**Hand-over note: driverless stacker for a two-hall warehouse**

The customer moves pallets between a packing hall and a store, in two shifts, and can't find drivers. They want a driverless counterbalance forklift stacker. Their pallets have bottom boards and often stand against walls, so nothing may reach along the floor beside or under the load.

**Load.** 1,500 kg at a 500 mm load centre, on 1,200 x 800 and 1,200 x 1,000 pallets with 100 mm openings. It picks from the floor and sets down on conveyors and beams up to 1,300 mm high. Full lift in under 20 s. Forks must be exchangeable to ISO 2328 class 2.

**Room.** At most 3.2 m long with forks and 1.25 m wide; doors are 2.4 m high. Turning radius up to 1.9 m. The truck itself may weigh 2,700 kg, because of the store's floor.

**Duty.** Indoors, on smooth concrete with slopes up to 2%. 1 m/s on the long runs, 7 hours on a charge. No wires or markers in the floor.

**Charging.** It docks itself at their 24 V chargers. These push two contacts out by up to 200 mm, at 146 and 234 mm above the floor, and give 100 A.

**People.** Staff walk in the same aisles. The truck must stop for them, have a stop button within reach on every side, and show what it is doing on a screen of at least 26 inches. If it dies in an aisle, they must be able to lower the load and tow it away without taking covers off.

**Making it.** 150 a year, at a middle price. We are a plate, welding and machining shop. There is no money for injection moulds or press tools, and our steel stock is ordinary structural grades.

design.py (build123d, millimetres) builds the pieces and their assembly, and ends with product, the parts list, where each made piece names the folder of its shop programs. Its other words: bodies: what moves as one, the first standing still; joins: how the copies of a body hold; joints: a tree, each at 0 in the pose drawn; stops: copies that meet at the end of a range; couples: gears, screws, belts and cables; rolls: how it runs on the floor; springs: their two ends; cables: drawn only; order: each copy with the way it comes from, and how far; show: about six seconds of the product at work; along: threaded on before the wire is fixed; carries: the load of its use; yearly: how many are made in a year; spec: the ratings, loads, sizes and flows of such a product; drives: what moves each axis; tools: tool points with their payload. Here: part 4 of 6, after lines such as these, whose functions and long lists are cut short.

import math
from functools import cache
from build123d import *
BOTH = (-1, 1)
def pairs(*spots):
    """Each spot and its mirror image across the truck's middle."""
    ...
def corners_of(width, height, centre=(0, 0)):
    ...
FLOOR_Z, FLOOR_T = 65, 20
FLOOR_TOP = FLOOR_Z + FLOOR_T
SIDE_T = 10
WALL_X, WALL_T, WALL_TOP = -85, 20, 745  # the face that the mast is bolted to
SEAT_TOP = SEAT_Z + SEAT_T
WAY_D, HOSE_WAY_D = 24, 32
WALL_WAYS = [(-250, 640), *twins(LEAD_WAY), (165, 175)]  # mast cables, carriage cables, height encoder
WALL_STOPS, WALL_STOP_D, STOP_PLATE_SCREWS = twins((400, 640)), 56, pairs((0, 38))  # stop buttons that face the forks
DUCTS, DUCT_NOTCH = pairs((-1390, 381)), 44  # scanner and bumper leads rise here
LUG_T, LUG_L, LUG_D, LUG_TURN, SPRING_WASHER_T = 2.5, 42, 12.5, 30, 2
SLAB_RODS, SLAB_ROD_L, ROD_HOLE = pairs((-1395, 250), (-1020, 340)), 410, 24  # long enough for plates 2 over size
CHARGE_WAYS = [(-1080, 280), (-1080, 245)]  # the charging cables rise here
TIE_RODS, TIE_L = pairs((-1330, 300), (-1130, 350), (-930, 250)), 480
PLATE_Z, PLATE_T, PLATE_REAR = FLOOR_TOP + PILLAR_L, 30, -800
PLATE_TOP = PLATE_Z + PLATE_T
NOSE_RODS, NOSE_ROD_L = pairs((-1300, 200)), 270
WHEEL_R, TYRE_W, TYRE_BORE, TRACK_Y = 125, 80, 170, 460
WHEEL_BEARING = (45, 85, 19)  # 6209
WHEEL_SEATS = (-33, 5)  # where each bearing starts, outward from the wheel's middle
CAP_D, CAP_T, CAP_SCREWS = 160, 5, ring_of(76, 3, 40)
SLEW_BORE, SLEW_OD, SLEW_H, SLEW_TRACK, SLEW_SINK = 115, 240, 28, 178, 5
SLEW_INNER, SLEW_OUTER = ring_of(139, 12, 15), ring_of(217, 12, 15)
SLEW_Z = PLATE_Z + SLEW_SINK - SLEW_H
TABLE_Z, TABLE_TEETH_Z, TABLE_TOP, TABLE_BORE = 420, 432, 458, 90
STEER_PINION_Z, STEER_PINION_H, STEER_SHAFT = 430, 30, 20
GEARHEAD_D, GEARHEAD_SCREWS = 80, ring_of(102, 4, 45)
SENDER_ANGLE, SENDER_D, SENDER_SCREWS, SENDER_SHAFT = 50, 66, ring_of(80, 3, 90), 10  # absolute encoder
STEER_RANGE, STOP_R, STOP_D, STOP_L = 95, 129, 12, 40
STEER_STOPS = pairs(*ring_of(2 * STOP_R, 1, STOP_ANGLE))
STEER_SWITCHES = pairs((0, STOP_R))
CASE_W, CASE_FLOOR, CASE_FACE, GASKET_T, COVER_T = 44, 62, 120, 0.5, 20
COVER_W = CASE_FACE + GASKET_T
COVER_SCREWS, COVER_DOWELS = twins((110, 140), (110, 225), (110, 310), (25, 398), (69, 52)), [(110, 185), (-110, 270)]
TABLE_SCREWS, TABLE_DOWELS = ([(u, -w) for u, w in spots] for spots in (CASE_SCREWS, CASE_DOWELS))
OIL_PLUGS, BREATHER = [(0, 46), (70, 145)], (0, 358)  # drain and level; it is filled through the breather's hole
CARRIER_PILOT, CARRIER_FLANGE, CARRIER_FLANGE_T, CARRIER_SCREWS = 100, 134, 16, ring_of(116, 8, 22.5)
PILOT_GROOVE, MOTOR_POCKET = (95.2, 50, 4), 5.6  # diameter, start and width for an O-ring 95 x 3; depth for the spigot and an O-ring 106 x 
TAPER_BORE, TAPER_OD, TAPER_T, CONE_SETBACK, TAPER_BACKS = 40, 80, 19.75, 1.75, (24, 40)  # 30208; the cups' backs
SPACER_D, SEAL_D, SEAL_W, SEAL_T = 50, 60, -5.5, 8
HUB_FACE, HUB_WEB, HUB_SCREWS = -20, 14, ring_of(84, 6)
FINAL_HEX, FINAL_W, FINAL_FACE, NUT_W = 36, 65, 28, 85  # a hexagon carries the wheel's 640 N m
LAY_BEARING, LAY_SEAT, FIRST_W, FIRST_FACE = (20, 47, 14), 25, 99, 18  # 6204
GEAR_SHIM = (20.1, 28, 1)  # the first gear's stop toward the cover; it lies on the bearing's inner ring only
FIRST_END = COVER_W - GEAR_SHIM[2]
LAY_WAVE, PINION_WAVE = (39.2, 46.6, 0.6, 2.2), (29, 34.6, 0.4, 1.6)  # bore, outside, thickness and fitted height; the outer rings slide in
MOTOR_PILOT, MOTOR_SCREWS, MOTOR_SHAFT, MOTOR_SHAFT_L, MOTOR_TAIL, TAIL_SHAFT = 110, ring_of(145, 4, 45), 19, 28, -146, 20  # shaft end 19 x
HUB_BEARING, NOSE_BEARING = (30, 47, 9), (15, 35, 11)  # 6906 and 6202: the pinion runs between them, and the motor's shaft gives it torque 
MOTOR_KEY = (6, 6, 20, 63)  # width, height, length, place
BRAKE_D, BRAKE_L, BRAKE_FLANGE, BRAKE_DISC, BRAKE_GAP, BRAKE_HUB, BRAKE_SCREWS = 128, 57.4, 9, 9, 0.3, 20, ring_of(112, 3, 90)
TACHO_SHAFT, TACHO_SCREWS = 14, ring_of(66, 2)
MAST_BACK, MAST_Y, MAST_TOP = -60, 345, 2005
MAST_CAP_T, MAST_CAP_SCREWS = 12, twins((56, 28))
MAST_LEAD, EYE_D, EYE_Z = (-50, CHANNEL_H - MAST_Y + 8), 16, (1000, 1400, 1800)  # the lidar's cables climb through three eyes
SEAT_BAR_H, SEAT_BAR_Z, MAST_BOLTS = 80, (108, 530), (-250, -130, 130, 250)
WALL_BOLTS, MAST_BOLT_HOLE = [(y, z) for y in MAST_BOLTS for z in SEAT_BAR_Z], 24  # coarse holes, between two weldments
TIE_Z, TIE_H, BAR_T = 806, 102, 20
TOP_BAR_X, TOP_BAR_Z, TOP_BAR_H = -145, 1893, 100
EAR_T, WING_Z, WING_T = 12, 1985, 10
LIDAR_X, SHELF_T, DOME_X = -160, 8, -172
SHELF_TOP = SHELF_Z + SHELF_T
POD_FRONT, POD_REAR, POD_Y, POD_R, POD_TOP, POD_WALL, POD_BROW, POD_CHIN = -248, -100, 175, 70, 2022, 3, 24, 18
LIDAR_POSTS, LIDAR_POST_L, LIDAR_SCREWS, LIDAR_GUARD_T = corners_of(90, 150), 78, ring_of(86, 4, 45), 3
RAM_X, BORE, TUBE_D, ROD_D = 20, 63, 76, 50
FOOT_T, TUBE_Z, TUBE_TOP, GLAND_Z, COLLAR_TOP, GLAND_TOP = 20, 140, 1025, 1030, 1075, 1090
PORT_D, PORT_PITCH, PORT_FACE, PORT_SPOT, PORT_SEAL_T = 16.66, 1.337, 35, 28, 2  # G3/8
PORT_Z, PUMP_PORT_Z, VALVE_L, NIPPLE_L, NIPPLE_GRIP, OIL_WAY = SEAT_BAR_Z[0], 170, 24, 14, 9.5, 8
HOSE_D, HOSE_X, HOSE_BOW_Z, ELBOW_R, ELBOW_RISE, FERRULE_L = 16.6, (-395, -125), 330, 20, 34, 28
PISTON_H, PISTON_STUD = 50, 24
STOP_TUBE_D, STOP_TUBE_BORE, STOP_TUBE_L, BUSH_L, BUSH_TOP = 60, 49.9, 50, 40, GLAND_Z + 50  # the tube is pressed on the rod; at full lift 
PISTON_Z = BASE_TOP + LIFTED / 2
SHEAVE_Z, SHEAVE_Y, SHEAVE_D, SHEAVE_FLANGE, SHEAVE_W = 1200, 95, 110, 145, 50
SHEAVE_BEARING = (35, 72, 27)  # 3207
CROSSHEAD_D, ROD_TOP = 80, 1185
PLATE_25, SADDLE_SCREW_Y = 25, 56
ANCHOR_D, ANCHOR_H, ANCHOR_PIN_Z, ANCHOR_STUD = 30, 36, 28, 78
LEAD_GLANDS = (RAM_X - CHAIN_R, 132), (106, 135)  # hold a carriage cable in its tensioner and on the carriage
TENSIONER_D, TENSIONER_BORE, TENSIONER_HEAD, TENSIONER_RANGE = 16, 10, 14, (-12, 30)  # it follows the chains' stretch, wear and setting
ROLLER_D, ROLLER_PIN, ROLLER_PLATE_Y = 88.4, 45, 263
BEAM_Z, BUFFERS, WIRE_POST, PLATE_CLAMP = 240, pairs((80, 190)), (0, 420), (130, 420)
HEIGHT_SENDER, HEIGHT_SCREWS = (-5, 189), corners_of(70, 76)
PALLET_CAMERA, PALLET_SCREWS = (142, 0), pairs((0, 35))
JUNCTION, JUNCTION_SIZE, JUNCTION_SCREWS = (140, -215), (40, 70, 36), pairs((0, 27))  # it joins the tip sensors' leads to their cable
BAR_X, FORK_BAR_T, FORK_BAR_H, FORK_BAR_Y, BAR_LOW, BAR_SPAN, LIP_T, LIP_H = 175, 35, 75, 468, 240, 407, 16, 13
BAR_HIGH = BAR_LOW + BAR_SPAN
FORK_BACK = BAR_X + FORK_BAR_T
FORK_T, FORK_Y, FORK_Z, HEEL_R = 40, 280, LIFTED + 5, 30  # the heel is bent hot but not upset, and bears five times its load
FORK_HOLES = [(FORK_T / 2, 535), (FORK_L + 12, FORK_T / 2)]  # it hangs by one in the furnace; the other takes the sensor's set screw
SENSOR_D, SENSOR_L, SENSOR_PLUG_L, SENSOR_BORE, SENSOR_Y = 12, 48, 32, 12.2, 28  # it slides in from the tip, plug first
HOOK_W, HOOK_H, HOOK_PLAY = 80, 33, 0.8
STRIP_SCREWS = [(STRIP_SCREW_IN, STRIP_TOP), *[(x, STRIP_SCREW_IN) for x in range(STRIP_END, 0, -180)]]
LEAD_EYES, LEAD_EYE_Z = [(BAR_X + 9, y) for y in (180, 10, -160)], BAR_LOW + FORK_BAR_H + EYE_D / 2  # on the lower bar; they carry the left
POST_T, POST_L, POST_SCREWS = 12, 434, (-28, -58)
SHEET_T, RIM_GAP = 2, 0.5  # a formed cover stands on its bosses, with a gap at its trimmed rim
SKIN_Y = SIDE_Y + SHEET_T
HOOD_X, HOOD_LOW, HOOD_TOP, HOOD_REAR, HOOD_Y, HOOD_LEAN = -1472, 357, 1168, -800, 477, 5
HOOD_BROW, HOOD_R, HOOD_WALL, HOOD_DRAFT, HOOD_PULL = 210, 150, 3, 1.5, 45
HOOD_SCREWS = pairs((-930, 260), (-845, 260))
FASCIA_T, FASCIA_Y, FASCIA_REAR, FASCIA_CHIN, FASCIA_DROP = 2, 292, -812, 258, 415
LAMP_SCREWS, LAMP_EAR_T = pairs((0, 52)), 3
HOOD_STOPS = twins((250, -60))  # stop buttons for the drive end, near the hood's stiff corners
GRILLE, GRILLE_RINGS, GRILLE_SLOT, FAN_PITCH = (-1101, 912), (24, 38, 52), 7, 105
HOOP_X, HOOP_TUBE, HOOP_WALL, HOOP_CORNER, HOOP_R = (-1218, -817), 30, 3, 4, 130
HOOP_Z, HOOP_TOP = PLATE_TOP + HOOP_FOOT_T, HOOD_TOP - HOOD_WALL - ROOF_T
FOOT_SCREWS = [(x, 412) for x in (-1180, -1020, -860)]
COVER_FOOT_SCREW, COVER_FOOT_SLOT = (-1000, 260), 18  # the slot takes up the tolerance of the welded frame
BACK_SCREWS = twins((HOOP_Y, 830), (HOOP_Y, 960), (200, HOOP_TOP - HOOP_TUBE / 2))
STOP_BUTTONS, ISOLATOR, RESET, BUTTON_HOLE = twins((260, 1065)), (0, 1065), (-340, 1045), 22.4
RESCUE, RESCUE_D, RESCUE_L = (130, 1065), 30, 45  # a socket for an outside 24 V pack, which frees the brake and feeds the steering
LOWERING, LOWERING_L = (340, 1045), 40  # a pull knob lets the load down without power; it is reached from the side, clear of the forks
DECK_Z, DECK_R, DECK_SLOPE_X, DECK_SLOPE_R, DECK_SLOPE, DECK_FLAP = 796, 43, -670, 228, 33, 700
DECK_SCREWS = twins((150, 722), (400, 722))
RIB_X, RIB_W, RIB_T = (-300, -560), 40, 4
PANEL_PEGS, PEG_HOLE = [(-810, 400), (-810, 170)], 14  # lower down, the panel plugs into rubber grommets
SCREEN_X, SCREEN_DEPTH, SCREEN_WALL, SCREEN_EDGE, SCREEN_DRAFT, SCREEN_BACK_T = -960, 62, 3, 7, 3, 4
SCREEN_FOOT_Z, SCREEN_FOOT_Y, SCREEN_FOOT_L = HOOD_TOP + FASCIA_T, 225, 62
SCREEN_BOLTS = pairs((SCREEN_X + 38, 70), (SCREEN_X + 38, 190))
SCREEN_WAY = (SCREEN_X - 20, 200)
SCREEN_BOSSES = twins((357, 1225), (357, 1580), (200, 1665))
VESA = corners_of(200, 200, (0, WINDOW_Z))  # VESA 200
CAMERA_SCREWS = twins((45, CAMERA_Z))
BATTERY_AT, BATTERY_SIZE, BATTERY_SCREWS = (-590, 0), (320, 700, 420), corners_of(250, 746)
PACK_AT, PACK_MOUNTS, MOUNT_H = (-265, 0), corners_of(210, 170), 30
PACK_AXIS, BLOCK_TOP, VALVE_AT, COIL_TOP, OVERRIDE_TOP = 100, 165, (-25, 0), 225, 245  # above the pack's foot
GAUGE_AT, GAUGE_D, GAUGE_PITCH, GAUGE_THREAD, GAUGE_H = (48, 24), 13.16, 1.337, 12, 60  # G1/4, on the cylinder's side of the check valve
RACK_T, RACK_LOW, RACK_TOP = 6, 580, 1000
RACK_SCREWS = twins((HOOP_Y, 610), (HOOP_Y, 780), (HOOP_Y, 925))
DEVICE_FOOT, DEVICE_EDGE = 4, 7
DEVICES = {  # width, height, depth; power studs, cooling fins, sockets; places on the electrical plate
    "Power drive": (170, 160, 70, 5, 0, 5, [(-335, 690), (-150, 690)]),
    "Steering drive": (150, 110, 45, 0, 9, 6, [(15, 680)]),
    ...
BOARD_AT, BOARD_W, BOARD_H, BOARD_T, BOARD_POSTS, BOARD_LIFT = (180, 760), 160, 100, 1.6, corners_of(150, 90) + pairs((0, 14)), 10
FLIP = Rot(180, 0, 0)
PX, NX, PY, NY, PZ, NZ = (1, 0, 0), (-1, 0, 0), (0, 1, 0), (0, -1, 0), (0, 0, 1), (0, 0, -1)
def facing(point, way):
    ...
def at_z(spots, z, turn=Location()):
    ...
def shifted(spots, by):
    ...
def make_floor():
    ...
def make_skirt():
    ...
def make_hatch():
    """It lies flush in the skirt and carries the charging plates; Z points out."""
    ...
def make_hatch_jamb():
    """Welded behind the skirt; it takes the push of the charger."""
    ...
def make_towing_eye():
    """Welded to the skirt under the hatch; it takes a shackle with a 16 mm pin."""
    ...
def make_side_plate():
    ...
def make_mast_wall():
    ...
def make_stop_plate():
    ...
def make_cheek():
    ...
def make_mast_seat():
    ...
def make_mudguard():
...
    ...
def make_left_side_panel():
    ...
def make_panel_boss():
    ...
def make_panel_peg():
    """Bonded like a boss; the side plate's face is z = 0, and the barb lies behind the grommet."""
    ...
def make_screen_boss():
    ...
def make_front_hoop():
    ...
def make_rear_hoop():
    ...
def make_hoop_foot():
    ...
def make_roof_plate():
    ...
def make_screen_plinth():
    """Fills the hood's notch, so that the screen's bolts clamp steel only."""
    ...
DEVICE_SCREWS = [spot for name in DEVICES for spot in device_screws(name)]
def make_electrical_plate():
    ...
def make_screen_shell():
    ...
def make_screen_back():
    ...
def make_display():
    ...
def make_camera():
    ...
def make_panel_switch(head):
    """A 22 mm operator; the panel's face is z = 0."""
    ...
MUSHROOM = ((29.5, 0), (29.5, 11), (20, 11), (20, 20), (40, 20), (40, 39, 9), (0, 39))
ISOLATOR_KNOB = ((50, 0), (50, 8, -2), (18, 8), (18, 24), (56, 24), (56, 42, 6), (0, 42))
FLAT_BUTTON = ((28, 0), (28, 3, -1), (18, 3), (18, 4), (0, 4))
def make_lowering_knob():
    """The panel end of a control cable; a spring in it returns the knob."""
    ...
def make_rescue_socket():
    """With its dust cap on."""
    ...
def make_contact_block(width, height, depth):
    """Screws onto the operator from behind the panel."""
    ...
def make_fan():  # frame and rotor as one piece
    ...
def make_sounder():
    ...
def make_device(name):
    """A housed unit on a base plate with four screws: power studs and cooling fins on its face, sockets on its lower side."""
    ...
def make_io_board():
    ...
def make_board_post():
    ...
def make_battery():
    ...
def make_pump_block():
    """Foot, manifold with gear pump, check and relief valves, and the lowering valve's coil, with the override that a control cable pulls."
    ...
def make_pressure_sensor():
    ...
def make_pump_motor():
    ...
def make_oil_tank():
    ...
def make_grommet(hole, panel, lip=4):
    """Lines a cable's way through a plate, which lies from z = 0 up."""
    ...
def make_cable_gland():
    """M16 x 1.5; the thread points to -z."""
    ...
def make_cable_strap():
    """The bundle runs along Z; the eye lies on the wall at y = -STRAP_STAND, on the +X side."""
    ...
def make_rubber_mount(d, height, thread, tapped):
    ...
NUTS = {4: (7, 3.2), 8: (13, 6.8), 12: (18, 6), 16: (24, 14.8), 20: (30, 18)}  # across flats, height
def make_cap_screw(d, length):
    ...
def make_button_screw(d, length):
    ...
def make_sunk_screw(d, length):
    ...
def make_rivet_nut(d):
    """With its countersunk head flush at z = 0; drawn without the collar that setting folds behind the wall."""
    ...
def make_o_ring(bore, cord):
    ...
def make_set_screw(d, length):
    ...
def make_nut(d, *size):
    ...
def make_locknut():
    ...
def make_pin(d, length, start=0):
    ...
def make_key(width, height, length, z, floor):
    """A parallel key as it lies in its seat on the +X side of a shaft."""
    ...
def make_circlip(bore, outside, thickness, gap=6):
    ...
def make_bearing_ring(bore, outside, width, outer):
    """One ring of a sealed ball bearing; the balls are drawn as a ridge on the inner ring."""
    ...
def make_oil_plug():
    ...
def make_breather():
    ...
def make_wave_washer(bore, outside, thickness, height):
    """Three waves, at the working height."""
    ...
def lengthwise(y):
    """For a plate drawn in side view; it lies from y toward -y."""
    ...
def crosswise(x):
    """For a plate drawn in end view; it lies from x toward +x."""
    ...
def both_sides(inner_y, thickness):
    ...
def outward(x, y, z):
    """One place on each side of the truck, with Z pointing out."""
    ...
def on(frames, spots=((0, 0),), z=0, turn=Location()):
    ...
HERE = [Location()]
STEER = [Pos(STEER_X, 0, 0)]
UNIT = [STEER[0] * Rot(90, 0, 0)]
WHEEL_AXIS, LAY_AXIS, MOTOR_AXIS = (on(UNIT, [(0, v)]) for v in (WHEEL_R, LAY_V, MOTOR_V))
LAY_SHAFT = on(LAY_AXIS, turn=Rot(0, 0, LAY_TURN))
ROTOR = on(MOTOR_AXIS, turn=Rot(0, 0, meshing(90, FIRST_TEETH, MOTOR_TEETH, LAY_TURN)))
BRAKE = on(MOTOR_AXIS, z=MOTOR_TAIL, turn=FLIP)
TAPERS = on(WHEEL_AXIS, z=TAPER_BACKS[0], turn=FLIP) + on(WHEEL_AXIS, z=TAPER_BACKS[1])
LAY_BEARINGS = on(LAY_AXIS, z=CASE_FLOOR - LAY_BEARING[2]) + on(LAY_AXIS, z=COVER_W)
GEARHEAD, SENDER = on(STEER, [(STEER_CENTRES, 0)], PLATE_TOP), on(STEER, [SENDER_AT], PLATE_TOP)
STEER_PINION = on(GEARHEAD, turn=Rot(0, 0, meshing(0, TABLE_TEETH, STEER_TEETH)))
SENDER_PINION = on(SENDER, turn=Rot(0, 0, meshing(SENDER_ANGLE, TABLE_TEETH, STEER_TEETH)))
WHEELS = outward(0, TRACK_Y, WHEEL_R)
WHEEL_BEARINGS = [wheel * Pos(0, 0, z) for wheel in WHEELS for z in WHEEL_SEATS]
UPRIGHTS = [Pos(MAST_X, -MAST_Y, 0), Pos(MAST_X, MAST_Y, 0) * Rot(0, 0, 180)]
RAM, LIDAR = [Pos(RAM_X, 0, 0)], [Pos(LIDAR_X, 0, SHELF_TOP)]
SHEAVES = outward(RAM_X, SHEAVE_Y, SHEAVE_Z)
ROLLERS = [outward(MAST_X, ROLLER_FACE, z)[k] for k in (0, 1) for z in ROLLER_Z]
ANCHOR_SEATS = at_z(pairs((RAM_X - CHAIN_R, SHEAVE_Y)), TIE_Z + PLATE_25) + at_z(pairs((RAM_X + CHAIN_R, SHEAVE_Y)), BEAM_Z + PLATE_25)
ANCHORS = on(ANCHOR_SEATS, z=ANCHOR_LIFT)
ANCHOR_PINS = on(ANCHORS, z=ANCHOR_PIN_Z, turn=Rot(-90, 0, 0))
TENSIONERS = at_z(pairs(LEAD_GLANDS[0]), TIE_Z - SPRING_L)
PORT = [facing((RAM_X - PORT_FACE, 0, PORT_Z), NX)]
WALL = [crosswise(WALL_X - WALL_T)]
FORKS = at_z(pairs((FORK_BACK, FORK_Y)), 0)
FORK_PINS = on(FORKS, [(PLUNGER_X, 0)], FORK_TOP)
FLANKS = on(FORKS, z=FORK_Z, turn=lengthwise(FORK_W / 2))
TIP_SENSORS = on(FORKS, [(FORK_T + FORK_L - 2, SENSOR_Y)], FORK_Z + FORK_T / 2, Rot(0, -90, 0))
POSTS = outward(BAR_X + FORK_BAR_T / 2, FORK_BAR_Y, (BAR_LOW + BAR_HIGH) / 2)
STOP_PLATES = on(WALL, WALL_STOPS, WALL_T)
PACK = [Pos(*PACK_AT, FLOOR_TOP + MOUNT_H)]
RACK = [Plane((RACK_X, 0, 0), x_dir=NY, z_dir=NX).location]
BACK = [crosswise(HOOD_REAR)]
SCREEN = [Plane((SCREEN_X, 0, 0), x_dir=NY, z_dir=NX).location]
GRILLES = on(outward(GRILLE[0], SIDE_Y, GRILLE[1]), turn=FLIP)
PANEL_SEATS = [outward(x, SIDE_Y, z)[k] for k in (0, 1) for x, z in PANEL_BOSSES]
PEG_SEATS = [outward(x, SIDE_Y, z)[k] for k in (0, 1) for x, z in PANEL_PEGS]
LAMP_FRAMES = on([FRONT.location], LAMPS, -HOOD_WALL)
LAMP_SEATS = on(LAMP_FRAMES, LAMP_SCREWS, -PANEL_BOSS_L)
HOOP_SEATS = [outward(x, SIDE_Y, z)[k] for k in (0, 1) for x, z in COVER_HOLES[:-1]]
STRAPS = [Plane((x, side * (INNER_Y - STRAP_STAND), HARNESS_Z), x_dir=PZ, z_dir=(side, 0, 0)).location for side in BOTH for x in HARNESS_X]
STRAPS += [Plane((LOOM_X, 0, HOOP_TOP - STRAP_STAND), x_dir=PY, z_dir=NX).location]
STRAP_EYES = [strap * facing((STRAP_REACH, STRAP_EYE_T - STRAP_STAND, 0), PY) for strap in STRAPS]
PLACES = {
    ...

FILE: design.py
    "Wheel bearing outer": WHEEL_BEARINGS,
    "Wheel spacer": on(WHEELS, z=WHEEL_SEATS[0] + WHEEL_BEARING[2]),
    "Hub circlip": on(WHEELS, z=WHEEL_SEATS[0] - 3),
    "Axle nut": on(WHEELS, z=AXLE_NUT),
    "Hub cap": on(WHEELS, z=TYRE_W / 2),
    "Cap screw": on(WHEELS, CAP_SCREWS, TYRE_W / 2 + CAP_T),
    "Turntable": STEER,
    "Slew outer ring": on(STEER, z=SLEW_Z),
    "Slew inner ring": on(STEER, z=SLEW_Z),
    "Slew inner screw": on(STEER, SLEW_INNER, SLEW_Z + SLEW_H - 8.6),
    "Slew outer screw": on(STEER, SLEW_OUTER, PLATE_TOP),
    "Steering stop": on(STEER, [(-STOP_R, 0)], TABLE_TOP - 18) + on(STEER, STEER_STOPS, TABLE_TOP + 8),
    "Steering switch": on(STEER, STEER_SWITCHES, TABLE_TOP - 16 + STOP_L),
    "Switch nut": on(STEER, STEER_SWITCHES, PLATE_TOP),
    "Steering motor": GEARHEAD,
    "Steering shaft": STEER_PINION,
    "Steering key": STEER_PINION,
    "Steering pinion": on(STEER_PINION, z=STEER_PINION_Z - PLATE_TOP),
    "Pinion washer": on(STEER_PINION, z=STEER_PINION_Z - 2 - PLATE_TOP),
    "Pinion screw": on(STEER_PINION, z=STEER_PINION_Z - 2 - PLATE_TOP, turn=FLIP),
    "Gearhead screw": on(GEARHEAD, GEARHEAD_SCREWS, 10),
    "Angle encoder": SENDER,
    "Angle shaft": SENDER_PINION,
    "Angle pinion": on(SENDER_PINION, z=SENDER_PINION_Z - PLATE_TOP),
    "Angle pin": on(SENDER_PINION, z=SENDER_PINION_Z + SENDER_PIN_Z - PLATE_TOP, turn=Rot(90, 0, 0)),
    "Encoder screw": on(SENDER, SENDER_SCREWS, 5),
    "Gear case": UNIT,
    "Case gasket": on(UNIT, z=CASE_FACE),
    "Case cover": on(UNIT, z=COVER_W),
    "Cover screw": on(UNIT, COVER_SCREWS, COVER_W + COVER_T),
    "Cover dowel": on(UNIT, COVER_DOWELS, CASE_FACE - 12),
    "Oil plug": on(UNIT, OIL_PLUGS, COVER_W + COVER_T),
    "Breather": on(UNIT, [BREATHER], COVER_W + COVER_T),
    "Case screw": on(STEER, TABLE_SCREWS, TABLE_TOP - 13),
    "Case dowel": on(STEER, TABLE_DOWELS, TABLE_Z - 14),
    "Bearing carrier": WHEEL_AXIS,
    "Carrier seal": on(WHEEL_AXIS, z=PILOT_GROOVE[1] + PILOT_GROOVE[2] / 2),
    "Carrier screw": on(WHEEL_AXIS, CARRIER_SCREWS, CASE_W - CARRIER_FLANGE_T, FLIP),
    "Taper bearing outer": TAPERS,
    "Taper bearing inner": TAPERS,
    "Cone spacer": WHEEL_AXIS,
    "Shaft seal": on(WHEEL_AXIS, z=SEAL_W),
    "Wheel shaft": WHEEL_AXIS,
    "Drive hub": WHEEL_AXIS,
    "Drive tyre": WHEEL_AXIS,
    "Hub screw": on(WHEEL_AXIS, HUB_SCREWS, HUB_FACE - HUB_WEB, FLIP),
    "Final gear": WHEEL_AXIS,
    "Shaft nut": on(WHEEL_AXIS, z=NUT_W),
    "Lay shaft": LAY_SHAFT,
    "First gear": LAY_SHAFT,
    "First key": LAY_SHAFT + on(LAY_SHAFT, turn=Rot(0, 0, 180)),
    "Gear shim": on(LAY_AXIS, z=FIRST_END),
    "Lay bearing inner": LAY_BEARINGS,
    "Lay bearing outer": LAY_BEARINGS,
    "Wave washer": on(LAY_AXIS, z=COVER_W + LAY_BEARING[2]),
    "Traction stator": MOTOR_AXIS,
    "Traction rotor": ROTOR,
    "Motor pinion": ROTOR,
    "Motor key": ROTOR,
    "Pinion bearing inner": on(MOTOR_AXIS, z=CASE_FLOOR - HUB_BEARING[2]),
    "Pinion bearing outer": on(MOTOR_AXIS, z=CASE_FLOOR - HUB_BEARING[2]),
    "Nose bearing inner": on(MOTOR_AXIS, z=COVER_W),
    "Nose bearing outer": on(MOTOR_AXIS, z=COVER_W),
    "Nose wave washer": on(MOTOR_AXIS, z=COVER_W + NOSE_BEARING[2]),
    "Motor seal": on(MOTOR_AXIS, z=CASE_W + (4 + MOTOR_POCKET) / 2),
    "Motor screw": on(MOTOR_AXIS, MOTOR_SCREWS, CASE_W - 14, FLIP),
    "Brake body": BRAKE,
    "Brake disc": on(ROTOR, z=MOTOR_TAIL, turn=FLIP),
    "Brake key": ROTOR,
    "Brake screw": on(BRAKE, BRAKE_SCREWS, BRAKE_L),
    "Motor encoder": on(BRAKE, z=BRAKE_L),
    "Encoder hub": on(BRAKE, z=BRAKE_L),
    "Tacho screw": on(BRAKE, TACHO_SCREWS, BRAKE_L + 2),
    "Upright": on(UPRIGHTS, z=SEAT_TOP),
    "Cable eye": [Pos(*MAST_LEAD, z) for z in EYE_Z],
    "Seat bar": [crosswise(WALL_X) * Pos(0, z) for z in SEAT_BAR_Z],
    "Mast washer": on(WALL, WALL_BOLTS, -3),
    "Mast bolt": on(WALL, WALL_BOLTS, -3, FLIP),
    "Mast tie": [crosswise(MAST_BACK - BAR_T) * Pos(0, TIE_Z)],
    "Top bar": [crosswise(TOP_BAR_X) * Pos(0, TOP_BAR_Z)],
    "Ear": both_sides(MAST_Y - EAR_T, EAR_T),
    "Wing": [Pos(0, 0, WING_Z + WING_T) * FLIP, Pos(0, 0, WING_Z)],
    "Mast cap": on(UPRIGHTS, z=MAST_TOP),
    "Mast cap screw": on(UPRIGHTS, MAST_CAP_SCREWS, MAST_TOP + MAST_CAP_T),
    "Lidar shelf": on(LIDAR, z=-SHELF_T),
    "Dome shelf": [Pos(0, 0, TOP_BAR_Z - SHELF_T)],
    "Lidar housing": HERE,
    "Lidar base": LIDAR,
    "Lidar head": LIDAR,
    "Lidar screw": on(LIDAR, LIDAR_SCREWS, 5),
    "Guard post": on(LIDAR, LIDAR_POSTS, POD_TOP - SHELF_TOP),
    "Lidar guard": [Pos(LIDAR_X, 0, POD_TOP + LIDAR_POST_L)],
    "Guard screw": on(LIDAR, LIDAR_POSTS, POD_TOP + LIDAR_POST_L + LIDAR_GUARD_T - SHELF_TOP),
    "Beacon": [Pos(DOME_X, 0, TOP_BAR_Z - SHELF_T)],
    "Beacon nut": [Pos(DOME_X, 0, TOP_BAR_Z)],
    "Cylinder foot": [Pos(0, 0, SEAT_TOP)],
    "Saddle": [Pos(0, 0, TIE_Z)],
    "Cylinder clamp": on(RAM, z=TIE_Z),
    "Clamp screw": [facing((RAM_X + CLAMP_EAR, side * SADDLE_SCREW_Y, TIE_Z + PLATE_25 / 2), PX) for side in BOTH],
    "Cylinder base": RAM,
    "Cylinder tube": RAM,
    "Cylinder collar": RAM,
    "Port seal": PORT,
    "Burst valve": on(PORT, z=PORT_SEAL_T),
    "Gland": RAM,
    "Gland bush": on(RAM, z=BUSH_TOP - BUSH_L),
    "Wiper": on(RAM, z=GLAND_TOP - 7),
    "Piston": on(RAM, z=PISTON_Z),
    "Piston seal": on(RAM, z=PISTON_Z + SEAL_GROOVE[1] + 1),
    "Guide ring": on(RAM, z=PISTON_Z + GUIDE_GROOVE[1] + 0.1),
    "Piston rod": on(RAM, z=PISTON_Z + PISTON_H),
    "Stop tube": on(RAM, z=PISTON_Z + PISTON_H),
    "Crosshead": [Pos(RAM_X, 0, SHEAVE_Z) * Rot(90, 0, 0)],
    "Crosshead screw": on(RAM, z=SHEAVE_Z + CROSSHEAD_D / 2 - 15),
    "Sheave": SHEAVES,
    "Sheave bearing inner": on(SHEAVES, z=-SHEAVE_BEARING[2] / 2),
    "Sheave bearing outer": on(SHEAVES, z=-SHEAVE_BEARING[2] / 2),
    "Sheave circlip": on(SHEAVES, z=-SHEAVE_BEARING[2] / 2 - 2.5),
    "Crosshead circlip": on(SHEAVES, z=SHEAVE_BEARING[2] / 2),
    "Chain anchor": ANCHORS,
    "Anchor pin": ANCHOR_PINS,
    "Anchor clip": on(ANCHOR_PINS, z=-ANCHOR_D / 2 - 1.02),
    "Chain mast end": on(ANCHORS[:2], z=ANCHOR_PIN_Z),
    "Chain carriage end": on(ANCHORS[2:], z=ANCHOR_PIN_Z),
    "Upper anchor nut": ANCHOR_SEATS,
    "Lower anchor nut": on(ANCHOR_SEATS, z=-PLATE_25 - NUTS[16][1]),
    "Tensioner": TENSIONERS,
    "Tensioner spring": TENSIONERS,
    "Tensioner circlip": on(TENSIONERS, z=TENSIONER_CLIP),
    "Cable gland": on(TENSIONERS, z=-TENSIONER_HEAD, turn=FLIP) + at_z(pairs(LEAD_GLANDS[1]), BEAM_Z + PLATE_25),
    "Buffer": at_z(BUFFERS, SEAT_TOP),
    "Height encoder": [Pos(*HEIGHT_SENDER, SEAT_TOP)],
    "Height screw": at_z(shifted(HEIGHT_SCREWS, HEIGHT_SENDER), SEAT_TOP + 5),
    "Roller plate": both_sides(ROLLER_PLATE_Y, PLATE_25),
    "Roller pin": ROLLERS,
    "Roller ring": ROLLERS,
    "Roller washer": on(ROLLERS, z=-PLATE_25 - 6),
    "Roller screw": on(ROLLERS, z=-PLATE_25 - 6, turn=FLIP),
    "Anchor beam": [Pos(0, 0, BEAM_Z)],
    "Wire post": [facing((WIRE_POST[0], ROLLER_FACE - 83, WIRE_POST[1]), NY)],
    "Post nut": [facing((WIRE_POST[0], ROLLER_PLATE_Y, WIRE_POST[1]), NY)],
    "Fork bar": [Pos(FORK_BACK, 0, BAR_HIGH), Pos(FORK_BACK, 0, BAR_LOW) * FLIP],
    "End post": POSTS,
    "Post screw": on(POSTS, POST_HOLES, POST_T),
    "Fork": on(FORKS, z=FORK_Z),
    "Fork hook": [fork * seat for fork in FORKS for seat in (Pos(0, 0, BAR_HIGH), Pos(0, 0, BAR_LOW - HOOK_PLAY) * FLIP)],
    "Fork pin body": FORK_PINS,
    "Fork pin": FORK_PINS,
    "Tip sensor": TIP_SENSORS,
    "Sensor plug": TIP_SENSORS,
    "Sensor screw": [fork * facing((FORK_HOLES[1][0], SENSOR_Y + SENSOR_D / 2 + 12, FORK_Z + FORK_T / 2), PY) for fork in FORKS],
    "Fork strip": FLANKS,
    "Strip screw": on(FLANKS, STRIP_SCREWS, turn=FLIP),
    "Lead eye": at_z(LEAD_EYES, LEAD_EYE_Z, Rot(90, 0, 0)),
    "Lead gland": [Pos(*JUNCTION, BEAM_Z + PLATE_25)],
    "Pallet camera": [Pos(*PALLET_CAMERA, BEAM_Z)],
    "Pallet camera screw": at_z(shifted(PALLET_SCREWS, PALLET_CAMERA), BEAM_Z + PLATE_25),
    "Junction box": [Pos(*JUNCTION, BEAM_Z)],
    "Junction screw": at_z(shifted(JUNCTION_SCREWS, JUNCTION), BEAM_Z - JUNCTION_SIZE[2], FLIP),
    "Battery": [Pos(*BATTERY_AT, FLOOR_TOP)],
    "Battery screw": at_z(shifted(BATTERY_SCREWS, BATTERY_AT), FLOOR_TOP + 6),
    "Pack mount": on(PACK, PACK_MOUNTS, -MOUNT_H),
    "Pump block": PACK,
    "Pump motor": on(PACK, z=PACK_AXIS, turn=Rot(90, 0, 0)),
    "Pump screw": on(on(PACK, z=PACK_AXIS, turn=Rot(90, 0, 0)), MOTOR_SCREWS, 50),
    "Oil tank": on(PACK, z=PACK_AXIS, turn=Rot(-90, 0, 0)),
    "Pressure sensor": on(PACK, [GAUGE_AT], BLOCK_TOP),
    "Pack screw": on(PACK, PACK_MOUNTS, 6),
    "Pump hose end": [Pos(HOSE_NUTS[0], 0, PUMP_PORT_Z)],
    "Hose": HERE,
    "Ram hose end": [Pos(HOSE_NUTS[1], 0, PORT_Z)],
    "Front hoop": [Pos(HOOP_X[0], 0, 0)],
    "Rear hoop": [Pos(HOOP_X[1], 0, 0)],
    "Hoop foot": [Pos(0, 0, HOOP_Z) * FLIP, Pos(0, 0, PLATE_TOP)],
    "Roof plate": [Pos(0, 0, HOOP_TOP)],
    "Cover nut": HOOP_SEATS + on(BACK, BACK_SCREWS, -SHEET_T),
    "Plate nut": on(RACK, RACK_SCREWS, -RACK_T),
    "Cable strap": STRAPS,
    "Strap washer": STRAP_EYES,
    "Strap screw": on(STRAP_EYES, z=1.6),
    "Foot screw": at_z(pairs(*FOOT_SCREWS), HOOP_Z),
    "Electrical plate": on(RACK, z=-RACK_T),
    "Plate screw": on(RACK, RACK_SCREWS),
    "Power drive": on(RACK, DEVICES["Power drive"][-1]),
    "Steering drive": on(RACK, DEVICES["Steering drive"][-1]),
    "Contactor": on(RACK, DEVICES["Contactor"][-1]),
    "Precharge unit": on(RACK, DEVICES["Precharge unit"][-1]),
    "Fuse block": on(RACK, DEVICES["Fuse block"][-1]),
    "Converter": on(RACK, DEVICES["Converter"][-1]),
    "Computer": on(RACK, DEVICES["Computer"][-1]),
    "Safety controller": on(RACK, DEVICES["Safety controller"][-1]),
    "Speed monitor": on(RACK, DEVICES["Speed monitor"][-1]),
    "Radio switch": on(RACK, DEVICES["Radio switch"][-1]),
    "Device screw": on(RACK, DEVICE_SCREWS, DEVICE_FOOT),
    "IO board": on(RACK, [BOARD_AT], BOARD_LIFT),
    "Board post": on(RACK, shifted(BOARD_POSTS, BOARD_AT)),
    "Board screw": on(RACK, shifted(BOARD_POSTS, BOARD_AT), BOARD_LIFT + BOARD_T),
    "Tower back": on(BACK, z=-SHEET_T),
    "Back screw": on(BACK, BACK_SCREWS),
    "Stop button": on(BACK, STOP_BUTTONS) + on(STOP_PLATES, z=SHEET_T) + on([FRONT.location], HOOD_STOPS, FASCIA_T),
    "Stop contacts": on(BACK, STOP_BUTTONS, -SHEET_T) + STOP_PLATES + on([FRONT.location], HOOD_STOPS, -HOOD_WALL),
    "Stop plate": STOP_PLATES,
    "Stop plate screw": on(STOP_PLATES, STOP_PLATE_SCREWS, SHEET_T),
    "Reset button": on(BACK, [RESET]),
    "Reset contacts": on(BACK, [RESET], -SHEET_T),
    "Isolator knob": on(BACK, [ISOLATOR]),
    "Isolator contacts": on(BACK, [ISOLATOR], -SHEET_T),
    "Rescue socket": on(BACK, [RESCUE]),
    "Socket nut": on(BACK, [RESCUE], -SHEET_T, FLIP),
    "Lowering knob": on(BACK, [LOWERING]),
    "Knob nut": on(BACK, [LOWERING], -SHEET_T, FLIP),
    "Right tower cover": HERE,
    "Left tower cover": HERE,
    "Tower screw": on(HOOP_SEATS, z=SHEET_T),
    "Tower foot screw": outward(COVER_FOOT_SCREW[0], SKIN_Y, COVER_FOOT_SCREW[1]),
    "Fan stud": on(GRILLES, corners_of(FAN_PITCH, FAN_PITCH), -SHEET_T),
    "Fan": GRILLES[:1],
    "Sounder": GRILLES[1:],
    "Fan nut": on(GRILLES, corners_of(FAN_PITCH, FAN_PITCH), 25),
    "Right side panel": [lengthwise(-SKIN_Y)],
    "Left side panel": [Rot(0, 0, 180) * lengthwise(-SKIN_Y)],
    "Panel boss": PANEL_SEATS + LAMP_SEATS,
    "Panel insert": on(PANEL_SEATS + LAMP_SEATS, turn=FLIP),
    "Panel screw": on(PANEL_SEATS, z=-SIDE_T, turn=FLIP),
    "Panel peg": PEG_SEATS,
    "Peg grommet": on(PEG_SEATS, z=-SIDE_T),
    "Deck lid": HERE,
    "Deck rib": [Plane((x, 0, DECK_Z), x_dir=PX, z_dir=PY).location for x in RIB_X],
    "Lid screw": on([crosswise(WALL_X + SHEET_T)], DECK_SCREWS),
    "Hood": HERE,
    "Fascia": HERE,
    "Lamp": LAMP_FRAMES,
    "Lamp screw": on(LAMP_SEATS, z=-LAMP_EAR_T, turn=FLIP),
    "Hood washer": at_z(HOOD_SCREWS, SCREEN_FOOT_Z),
    "Hood screw": at_z(HOOD_SCREWS, SCREEN_FOOT_Z + 1.6),
    "Screen plinth": [Pos(0, 0, HOOD_TOP - HOOD_WALL)],
    "Roof grommet": [Pos(*SCREEN_WAY, HOOP_TOP)],
    "Grommet": on(WALL, WALL_WAYS) + [crosswise(TOP_BAR_X) * Pos(-120, TOP_BAR_Z + TOP_BAR_H / 2)] + at_z(DUCTS, FLOOR_Z),
    "Long grommet": at_z(CHARGE_WAYS, PLATE_Z),
    "Screen back": SCREEN,
    "Screen washer": at_z(SCREEN_BOLTS, SCREEN_FOOT_Z + SCREEN_BACK_T),
    "Screen bolt": at_z(SCREEN_BOLTS, SCREEN_FOOT_Z + SCREEN_BACK_T + 1.6),
    "Display": SCREEN,
    "Camera": SCREEN,
    "Screen shell": SCREEN,
    "Screen boss": on(SCREEN, SCREEN_BOSSES),
    "Screen insert": on(SCREEN, SCREEN_BOSSES, turn=FLIP),
    "Screen screw": on(SCREEN, VESA + CAMERA_SCREWS + SCREEN_BOSSES, -SCREEN_BACK_T, FLIP),
}


def copies(name, piece):
    return [place * piece for place in PLACES[name]]


if __name__ == "__main__":
    assembly = Compound(children=[
        *copies("Floor", make_floor()),  # Floor
        *copies("Skirt", make_skirt()),  # Skirt
        *copies("Hatch jamb", make_hatch_jamb()),  # Hatch jamb
        *copies("Towing eye", make_towing_eye()),  # Towing eye
        *copies("Hatch", make_hatch()),  # Hatch
        *copies("Hatch screw", make_sunk_screw(6, 16)),  # Hatch screw
        *copies("Side plate", make_side_plate()),  # Side plate
        *copies("Side screw", make_button_screw(6, 16)),  # Side screw
        *copies("Mast wall", make_mast_wall()),  # Mast wall
        *copies("Cheek", make_cheek()),  # Cheek
        *copies("Mast seat", make_mast_seat()),  # Mast seat
        *copies("Mudguard", make_mudguard()),  # Mudguard
        *copies("Ballast slab", make_ballast_slab()),  # Ballast slab
        *copies("Slab rod", make_pin(20, SLAB_ROD_L, -SLAB_ROD_L)),  # Slab rod
        *copies("Nose slab", make_nose_slab()),  # Nose slab
        *copies("Nose rod", make_pin(20, NOSE_ROD_L, -NOSE_ROD_L)),  # Nose rod
        *copies("Slab washer", make_ring(21, 37, 3)),  # Slab washer
        *copies("Slab nut", make_nut(20)),  # Slab nut
        *copies("Pillar", make_pillar()),  # Pillar
        *copies("Tie rod", make_pin(20, TIE_L, -TIE_L)),  # Tie rod
        *copies("Tie washer", make_ring(21, 37, 3)),  # Tie washer
        *copies("Tie nut", make_nut(20)),  # Tie nut
        *copies("Drive plate", make_drive_plate()),  # Drive plate
        *copies("Bumper plate", make_bumper_plate()),  # Bumper plate
        *copies("Bumper screw", make_cap_screw(10, 25)),  # Bumper screw
        *copies("Bumper edge", make_bumper_edge()),  # Bumper edge
        *copies("Scanner body", make_scanner_body()),  # Scanner body
        *copies("Scanner window", make_scanner_window()),  # Scanner window
        *copies("Scanner pane", make_scanner_pane()),  # Scanner pane
        *copies("Scanner plug", make_scanner_plug()),  # Scanner plug
        *copies("Scanner screw", make_cap_screw(6, 16)),  # Scanner screw
        *copies("Anti-tip pad", make_anti_tip_pad()),  # Anti-tip pad
        *copies("Pad shim", make_pad_shim()),  # Pad shim
        *copies("Pad screw", make_cap_screw(12, 45)),  # Pad screw
        *copies("Charging plate", make_charging_plate()),  # Charging plate
        *copies("Insulator", make_insulator()),  # Insulator
        *copies("Contact washer", make_ring(8.4, 16, 1.6)),  # Contact washer
        *copies("Contact screw", make_cap_screw(8, 30)),  # Contact screw
        *copies("Contact sleeve", make_contact_sleeve()),  # Contact sleeve
        *copies("Cable lug", make_cable_lug()),  # Cable lug
        *copies("Lug washer", make_ring(8.4, 18, SPRING_WASHER_T)),  # Lug washer
        *copies("Lug screw", make_cap_screw(8, 35)),  # Lug screw
        *copies("Insulator washer", make_ring(6.4, 12, 1.6)),  # Insulator washer
        *copies("Insulator screw", make_cap_screw(6, 25)),  # Insulator screw
        *copies("Stub axle", make_stub_axle()),  # Stub axle
        *copies("Axle screw", make_cap_screw(12, 40)),  # Axle screw
        *copies("Load hub", make_load_hub()),  # Load hub
        *copies("Load tyre", make_tyre()),  # Load tyre
        *copies("Wheel bearing inner", make_bearing_ring(*WHEEL_BEARING, False)),  # Wheel bearing inner
        *copies("Wheel bearing outer", make_bearing_ring(*WHEEL_BEARING, True)),  # Wheel bearing outer
        *copies("Wheel spacer", make_wheel_spacer()),  # Wheel spacer
        *copies("Hub circlip", make_circlip(79, WHEEL_BEARING[1] + 3.4, 3)),  # Hub circlip

        *copies("Axle nut", make_locknut()),  # Axle nut
        *copies("Hub cap", make_hub_cap()),  # Hub cap
        *copies("Cap screw", make_sunk_screw(6, 12)),  # Cap screw
        *copies("Turntable", make_turntable()),  # Turntable
        *copies("Slew outer ring", make_slew_outer_ring()),  # Slew outer ring
        *copies("Slew inner ring", make_slew_inner_ring()),  # Slew inner ring
        *copies("Slew inner screw", make_cap_screw(8, 35)),  # Slew inner screw
        *copies("Slew outer screw", make_cap_screw(8, 45)),  # Slew outer screw
        *copies("Steering stop", make_pin(STOP_D, STOP_L)),  # Steering stop
        *copies("Steering switch", make_barrel_sensor()),  # Steering switch
        *copies("Switch nut", make_nut(12)),  # Switch nut
        *copies("Steering motor", make_steering_motor()),  # Steering motor
        *copies("Steering shaft", make_steering_shaft()),  # Steering shaft
        *copies("Steering key", make_key(*STEER_KEY, STEER_SHAFT / 2 - 3.5)),  # Steering key
        *copies("Steering pinion", make_steering_pinion()),  # Steering pinion
        *copies("Pinion washer", make_ring(6.6, 28, 2)),  # Pinion washer
        *copies("Pinion screw", make_button_screw(6, 16)),  # Pinion screw
        *copies("Gearhead screw", make_cap_screw(8, 25)),  # Gearhead screw
        *copies("Angle encoder", make_angle_encoder()),  # Angle encoder
        *copies("Angle shaft", make_angle_shaft()),  # Angle shaft
        *copies("Angle pinion", make_angle_pinion()),  # Angle pinion
        *copies("Angle pin", make_pin(3, 24, -12)),  # Angle pin
        *copies("Encoder screw", make_cap_screw(5, 14)),  # Encoder screw
        *copies("Gear case", make_gear_case()),  # Gear case
        *copies("Case gasket", make_case_gasket()),  # Case gasket
        *copies("Case cover", make_case_cover()),  # Case cover
        *copies("Cover screw", make_cap_screw(6, 30)),  # Cover screw
        *copies("Cover dowel", make_pin(5, 24)),  # Cover dowel
        *copies("Oil plug", make_oil_plug()),  # Oil plug
        *copies("Breather", make_breather()),  # Breather
        *copies("Case screw", make_cap_screw(12, 45)),  # Case screw
        *copies("Case dowel", make_pin(8, 30)),  # Case dowel
        *copies("Bearing carrier", make_bearing_carrier()),  # Bearing carrier
        *copies("Carrier seal", make_o_ring(95, 3)),  # Carrier seal
        *copies("Carrier screw", make_cap_screw(8, 25)),  # Carrier screw
        *copies("Taper bearing outer", make_taper_cup()),  # Taper bearing outer
        *copies("Taper bearing inner", make_taper_cone()),  # Taper bearing inner
        *copies("Cone spacer", make_cone_spacer()),  # Cone spacer
        *copies("Shaft seal", make_lip_seal(SEAL_D, TAPER_OD, SEAL_T)),  # Shaft seal
        *copies("Wheel shaft", make_wheel_shaft()),  # Wheel shaft
        *copies("Drive hub", make_drive_hub()),  # Drive hub
        *copies("Drive tyre", make_tyre()),  # Drive tyre
        *copies("Hub screw", make_cap_screw(10, 25)),  # Hub screw
        *copies("Final gear", make_final_gear()),  # Final gear
        *copies("Shaft nut", make_locknut()),  # Shaft nut
        *copies("Lay shaft", make_lay_shaft()),  # Lay shaft
        *copies("First gear", make_first_gear()),  # First gear
        *copies("First key", make_key(*FIRST_KEY, LAY_SEAT / 2 - 4)),  # First key
        *copies("Gear shim", make_ring(*GEAR_SHIM)),  # Gear shim
        *copies("Lay bearing inner", make_bearing_ring(*LAY_BEARING, False)),  # Lay bearing inner
        *copies("Lay bearing outer", make_bearing_ring(*LAY_BEARING, True)),  # Lay bearing outer
        *copies("Wave washer", make_wave_washer(*LAY_WAVE)),  # Wave washer
        *copies("Traction stator", make_traction_stator()),  # Traction stator
        *copies("Traction rotor", make_traction_rotor()),  # Traction rotor
        *copies("Motor pinion", make_motor_pinion()),  # Motor pinion
        *copies("Motor key", make_key(*MOTOR_KEY, MOTOR_SHAFT / 2 - 3.5)),  # Motor key
        *copies("Pinion bearing inner", make_bearing_ring(*HUB_BEARING, False)),  # Pinion bearing inner
        *copies("Pinion bearing outer", make_bearing_ring(*HUB_BEARING, True)),  # Pinion bearing outer
        *copies("Nose bearing inner", make_bearing_ring(*NOSE_BEARING, False)),  # Nose bearing inner
        *copies("Nose bearing outer", make_bearing_ring(*NOSE_BEARING, True)),  # Nose bearing outer
        *copies("Nose wave washer", make_wave_washer(*PINION_WAVE)),  # Nose wave washer
        *copies("Motor seal", make_o_ring(106, 2)),  # Motor seal
        *copies("Motor screw", make_cap_screw(8, 30)),  # Motor screw
        *copies("Brake body", make_brake_body()),  # Brake body
        *copies("Brake disc", make_brake_disc()),  # Brake disc
        *copies("Brake key", make_key(*BRAKE_KEY, TAIL_SHAFT / 2 - 3.5)),  # Brake key
        *copies("Brake screw", make_cap_screw(6, 70)),  # Brake screw
        *copies("Motor encoder", make_motor_encoder()),  # Motor encoder
        *copies("Encoder hub", make_encoder_hub()),  # Encoder hub
        *copies("Tacho screw", make_cap_screw(3, 8)),  # Tacho screw
        *copies("Upright", make_upright()),  # Upright
        *copies("Cable eye", make_cable_eye()),  # Cable eye
        *copies("Seat bar", make_seat_bar()),  # Seat bar
        *copies("Mast washer", make_ring(21, 37, 3)),  # Mast washer
        *copies("Mast bolt", make_cap_screw(20, 45)),  # Mast bolt
        *copies("Mast tie", make_mast_tie()),  # Mast tie
        *copies("Top bar", make_top_bar()),  # Top bar
        *copies("Ear", make_ear()),  # Ear
        *copies("Wing", make_wing()),  # Wing
        *copies("Mast cap", make_mast_cap()),  # Mast cap
        *copies("Mast cap screw", make_sunk_screw(10, 30)),  # Mast cap screw
        *copies("Lidar shelf", make_lidar_shelf()),  # Lidar shelf
        *copies("Dome shelf", make_dome_shelf()),  # Dome shelf
        *copies("Lidar housing", make_lidar_housing()),  # Lidar housing
        *copies("Lidar base", make_lidar_base()),  # Lidar base
        *copies("Lidar head", make_lidar_head()),  # Lidar head
        *copies("Lidar screw", make_cap_screw(4, 12)),  # Lidar screw
        *copies("Guard post", make_guard_post()),  # Guard post
        *copies("Lidar guard", make_lidar_guard()),  # Lidar guard
        *copies("Guard screw", make_cap_screw(5, 110)),  # Guard screw
        *copies("Beacon", make_beacon()),  # Beacon
        *copies("Beacon nut", make_nut(20, 24, 3)),  # Beacon nut
        *copies("Cylinder foot", make_cylinder_foot()),  # Cylinder foot
        *copies("Saddle", make_saddle()),  # Saddle
        *copies("Cylinder clamp", make_cylinder_clamp()),  # Cylinder clamp
        *copies("Clamp screw", make_cap_screw(10, 40)),  # Clamp screw
        *copies("Cylinder base", make_cylinder_base()),  # Cylinder base
        *copies("Cylinder tube", make_cylinder_tube()),  # Cylinder tube
        *copies("Cylinder collar", make_cylinder_collar()),  # Cylinder collar
        *copies("Port seal", make_ring(17.28, 23.8, PORT_SEAL_T)),  # Port seal
        *copies("Burst valve", make_burst_valve()),  # Burst valve
        *copies("Gland", make_gland()),  # Gland
        *copies("Gland bush", make_ring(ROD_D + 0.03, 55, BUSH_L)),  # Gland bush
        *copies("Wiper", make_lip_seal(ROD_D - 0.05, 60, 7)),  # Wiper
        *copies("Piston", make_piston()),  # Piston
        *copies("Piston seal", make_ring(SEAL_GROOVE[0], BORE + 1.4, 7)),  # Piston seal
        *copies("Guide ring", make_circlip(GUIDE_GROOVE[0], BORE - 0.06, GUIDE_GROOVE[2] - 0.2)),  # Guide ring
        *copies("Piston rod", make_piston_rod()),  # Piston rod
        *copies("Stop tube", make_stop_tube()),  # Stop tube
        *copies("Crosshead", make_crosshead()),  # Crosshead
        *copies("Crosshead screw", make_cap_screw(12, 60)),  # Crosshead screw
        *copies("Sheave", make_sheave()),  # Sheave
        *copies("Sheave bearing inner", make_bearing_ring(*SHEAVE_BEARING, False)),  # Sheave bearing inner
        *copies("Sheave bearing outer", make_bearing_ring(*SHEAVE_BEARING, True)),  # Sheave bearing outer
        *copies("Sheave circlip", make_circlip(66, SHEAVE_BEARING[1] + 2.9, 2.5)),  # Sheave circlip
        *copies("Crosshead circlip", make_circlip(33, 41, 1.5)),  # Crosshead circlip
        *copies("Chain anchor", make_chain_anchor()),  # Chain anchor
        *copies("Anchor pin", make_anchor_pin()),  # Anchor pin
        *copies("Anchor clip", make_circlip(5, 11, 0.7, 4.1)),  # Anchor clip
        *copies("Chain mast end", make_chain_end()),  # Chain mast end
        *copies("Chain carriage end", make_chain_end()),  # Chain carriage end
        *copies("Upper anchor nut", make_nut(16)),  # Upper anchor nut
        *copies("Lower anchor nut", make_nut(16)),  # Lower anchor nut
        *copies("Tensioner", make_tensioner()),  # Tensioner
        *copies("Tensioner spring", make_tensioner_spring()),  # Tensioner spring
        *copies("Tensioner circlip", make_circlip(TENSIONER_D - 0.8, 20, 1, 4)),  # Tensioner circlip
        *copies("Cable gland", make_cable_gland()),  # Cable gland
        *copies("Buffer", make_rubber_mount(50, 50, 10, False)),  # Buffer
        *copies("Height encoder", make_height_encoder()),  # Height encoder
        *copies("Height screw", make_cap_screw(6, 16)),  # Height screw
        *copies("Roller plate", make_roller_plate()),  # Roller plate
        *copies("Roller pin", make_roller_pin()),  # Roller pin
        *copies("Roller ring", make_roller_ring()),  # Roller ring
        *copies("Roller washer", make_roller_washer()),  # Roller washer
        *copies("Roller screw", make_cap_screw(12, 30)),  # Roller screw
        *copies("Anchor beam", make_anchor_beam()),  # Anchor beam
        *copies("Wire post", make_cap_screw(8, 80)),  # Wire post
        *copies("Post nut", make_nut(8)),  # Post nut
        *copies("Fork bar", make_fork_bar()),  # Fork bar
        *copies("End post", make_end_post()),  # End post
        *copies("Post screw", make_sunk_screw(10, 30)),  # Post screw
        *copies("Fork", make_fork()),  # Fork
        *copies("Fork hook", make_fork_hook()),  # Fork hook
        *copies("Fork pin body", make_index_plunger_body()),  # Fork pin body
        *copies("Fork pin", make_index_plunger_plunger()),  # Fork pin
        *copies("Tip sensor", make_tip_sensor()),  # Tip sensor
        *copies("Sensor plug", make_sensor_plug()),  # Sensor plug
        *copies("Sensor screw", make_set_screw(8, 12)),  # Sensor screw
        *copies("Fork strip", make_fork_strip()),  # Fork strip
        *copies("Strip screw", make_sunk_screw(4, 10)),  # Strip screw
        *copies("Lead eye", make_cable_eye()),  # Lead eye
        *copies("Lead gland", make_cable_gland()),  # Lead gland
        *copies("Pallet camera", make_pallet_camera()),  # Pallet camera
        *copies("Pallet camera screw", make_cap_screw(6, 35)),  # Pallet camera screw
        *copies("Junction box", make_junction_box()),  # Junction box
        *copies("Junction screw", make_cap_screw(5, 45)),  # Junction screw
        *copies("Battery", make_battery()),  # Battery
        *copies("Battery screw", make_cap_screw(10, 25)),  # Battery screw
        *copies("Pack mount", make_rubber_mount(40, MOUNT_H, 8, True)),  # Pack mount
        *copies("Pump block", make_pump_block()),  # Pump block
        *copies("Pump motor", make_pump_motor()),  # Pump motor
        *copies("Pump screw", make_cap_screw(8, 25)),  # Pump screw
        *copies("Oil tank", make_oil_tank()),  # Oil tank
        *copies("Pressure sensor", make_pressure_sensor()),  # Pressure sensor
        *copies("Pack screw", make_cap_screw(8, 16)),  # Pack screw
        *copies("Pump hose end", make_hose_end(HOSE_NUTS[0] - HOSE_X[0])),  # Pump hose end
        *copies("Hose", make_hose()),  # Hose
        *copies("Ram hose end", make_hose_end(HOSE_NUTS[1] - HOSE_X[1])),  # Ram hose end
        *copies("Front hoop", make_front_hoop()),  # Front hoop
        *copies("Rear hoop", make_rear_hoop()),  # Rear hoop
        *copies("Hoop foot", make_hoop_foot()),  # Hoop foot
        *copies("Roof plate", make_roof_plate()),  # Roof plate
        *copies("Cover nut", make_rivet_nut(5)),  # Cover nut
        *copies("Plate nut", make_rivet_nut(6)),  # Plate nut
        *copies("Cable strap", make_cable_strap()),  # Cable strap
        *copies("Strap washer", make_ring(6.4, 12, 1.6)),  # Strap washer
        *copies("Strap screw", make_button_screw(6, 10)),  # Strap screw
        *copies("Foot screw", make_cap_screw(8, 25)),  # Foot screw
        *copies("Electrical plate", make_electrical_plate()),  # Electrical plate
        *copies("Plate screw", make_button_screw(6, 20)),  # Plate screw
        *copies("Power drive", make_device("Power drive")),  # Power drive
        *copies("Steering drive", make_device("Steering drive")),  # Steering drive
        *copies("Contactor", make_device("Contactor")),  # Contactor
        *copies("Precharge unit", make_device("Precharge unit")),  # Precharge unit
        *copies("Fuse block", make_device("Fuse block")),  # Fuse block
        *copies("Converter", make_device("Converter")),  # Converter
        *copies("Computer", make_device("Computer")),  # Computer
        *copies("Safety controller", make_device("Safety controller")),  # Safety controller
        *copies("Speed monitor", make_device("Speed monitor")),  # Speed monitor
        *copies("Radio switch", make_device("Radio switch")),  # Radio switch
        *copies("Device screw", make_cap_screw(5, 10)),  # Device screw
        *copies("IO board", make_io_board()),  # IO board
        *copies("Board post", make_board_post()),  # Board post
        *copies("Board screw", make_cap_screw(3, 6)),  # Board screw
        *copies("Tower back", make_tower_back()),  # Tower back
        *copies("Back screw", make_button_screw(5, 16)),  # Back screw
        *copies("Stop button", make_panel_switch(MUSHROOM)),  # Stop button
        *copies("Stop contacts", make_contact_block(30, 40, 45)),  # Stop contacts
        *copies("Stop plate", make_stop_plate()),  # Stop plate
        *copies("Stop plate screw", make_button_screw(6, 12)),  # Stop plate screw
        *copies("Reset button", make_panel_switch(FLAT_BUTTON)),  # Reset button
        *copies("Reset contacts", make_contact_block(24, 24, 26)),  # Reset contacts
        *copies("Isolator knob", make_panel_switch(ISOLATOR_KNOB)),  # Isolator knob
        *copies("Isolator contacts", make_contact_block(70, 64, 80)),  # Isolator contacts
        *copies("Rescue socket", make_rescue_socket()),  # Rescue socket
        *copies("Socket nut", make_nut(RESCUE_D, 36, 5)),  # Socket nut
        *copies("Lowering knob", make_lowering_knob()),  # Lowering knob
        *copies("Knob nut", make_nut(22, 27, 5)),  # Knob nut
        *copies("Right tower cover", make_right_tower_cover()),  # Right tower cover
        *copies("Left tower cover", make_left_tower_cover()),  # Left tower cover
        *copies("Tower screw", make_button_screw(5, 16)),  # Tower screw
        *copies("Tower foot screw", make_button_screw(5, 10)),  # Tower foot screw
        *copies("Fan stud", make_pin(4, 35)),  # Fan stud
        *copies("Fan", make_fan()),  # Fan
        *copies("Sounder", make_sounder()),  # Sounder
        *copies("Fan nut", make_nut(4)),  # Fan nut
        *copies("Right side panel", make_right_side_panel()),  # Right side panel
        *copies("Left side panel", make_left_side_panel()),  # Left side panel
        *copies("Panel boss", make_panel_boss()),  # Panel boss
        *copies("Panel insert", make_ring(6, 7, 10, -10)),  # Panel insert
        *copies("Panel screw", make_cap_screw(6, 20)),  # Panel screw
        *copies("Panel peg", make_panel_peg()),  # Panel peg
        *copies("Peg grommet", make_grommet(PEG_HOLE, SIDE_T, 2)),  # Peg grommet
        *copies("Deck lid", make_deck_lid()),  # Deck lid
        *copies("Deck rib", make_deck_rib()),  # Deck rib
        *copies("Lid screw", make_button_screw(6, 12)),  # Lid screw
        *copies("Hood", make_hood()),  # Hood
        *copies("Fascia", make_fascia()),  # Fascia
        *copies("Lamp", make_lamp()),  # Lamp
        *copies("Lamp screw", make_button_screw(6, 12)),  # Lamp screw
        *copies("Hood washer", make_ring(6.4, 12, 1.6)),  # Hood washer
        *copies("Hood screw", make_button_screw(6, 16)),  # Hood screw
        *copies("Screen plinth", make_screen_plinth()),  # Screen plinth
        *copies("Roof grommet", make_grommet(WAY_D, SCREEN_FOOT_Z - HOOP_TOP)),  # Roof grommet
        *copies("Grommet", make_grommet(WAY_D, WALL_T)),  # Grommet
        *copies("Long grommet", make_grommet(WAY_D, PLATE_T)),  # Long grommet
        *copies("Screen back", make_screen_back()),  # Screen back
        *copies("Screen washer", make_ring(8.4, 16, 1.6)),  # Screen washer
        *copies("Screen bolt", make_button_screw(8, 20)),  # Screen bolt
        *copies("Display", make_display()),  # Display
        *copies("Camera", make_camera()),  # Camera
        *copies("Screen shell", make_screen_shell()),  # Screen shell
        *copies("Screen boss", make_screen_boss()),  # Screen boss
        *copies("Screen insert", make_ring(6, 7, 10, -10)),  # Screen insert
        *copies("Screen screw", make_button_screw(6, 12)),  # Screen screw
    ])


# ---------------------------------------------------------------- the product

S235, S355, DC01, CRMO, CASE_STEEL, IRON = "mild steel S235", "structural steel S355", "steel DC01", "alloy steel 42CrMo4", "case-hardening steel 16MnCr5", "ductile iron"
WHITE, MID, GREY, DARK, BLACK = "#f2f2f2 paint", "#6f7073 paint", "#56575b paint", "#4a4b4e paint", "black paint"
TYRE = "polyurethane press-on tyre 250 x 80 for a 170 hub, 1900 kg"
SCANNER = "safety laser scanner 270 deg, 5 m, switched fields, 24 V 4 W"
LIDAR_UNIT = "navigation lidar 360 deg, 30 m, 10 W, power over Ethernet"
BEARING_6209 = "deep groove ball bearing 6209-2RS, 45 x 85 x 19"
BEARING_6906 = "deep groove ball bearing 6906, 30 x 47 x 9"
BEARING_3207 = "double-row ball bearing 3207-2RS, 35 x 72 x 27"
BEARING_30208 = "taper roller bearing 30208, 40 x 80 x 19.75"
LOCKNUT = "self-locking shaft nut KM7, M35 x 1.5"
SLEW = "sealed crossed roller bearing 115 x 240 x 28, outer ring tapped, static 135 kN"
ROLLER = "combined mast roller bearing 88.4 x 44, bolt-on pin 45, adjustable axial roller, radial 68 kN"
STEER_MOTOR = "servo motor 24 V 400 W, 1.27 N m, 3000 rpm, with encoder and planetary gearbox 40:1"
ANGLE_ENCODER = "absolute multiturn encoder 58 mm, CANopen Safety, 24 V"
TRACTION_MOTOR = "permanent-magnet motor 24 V 2.5 kW, 8 N m, 20 N m peak, 3000 rpm, frame 130, keyed shaft 19 x 28 with oil seal"
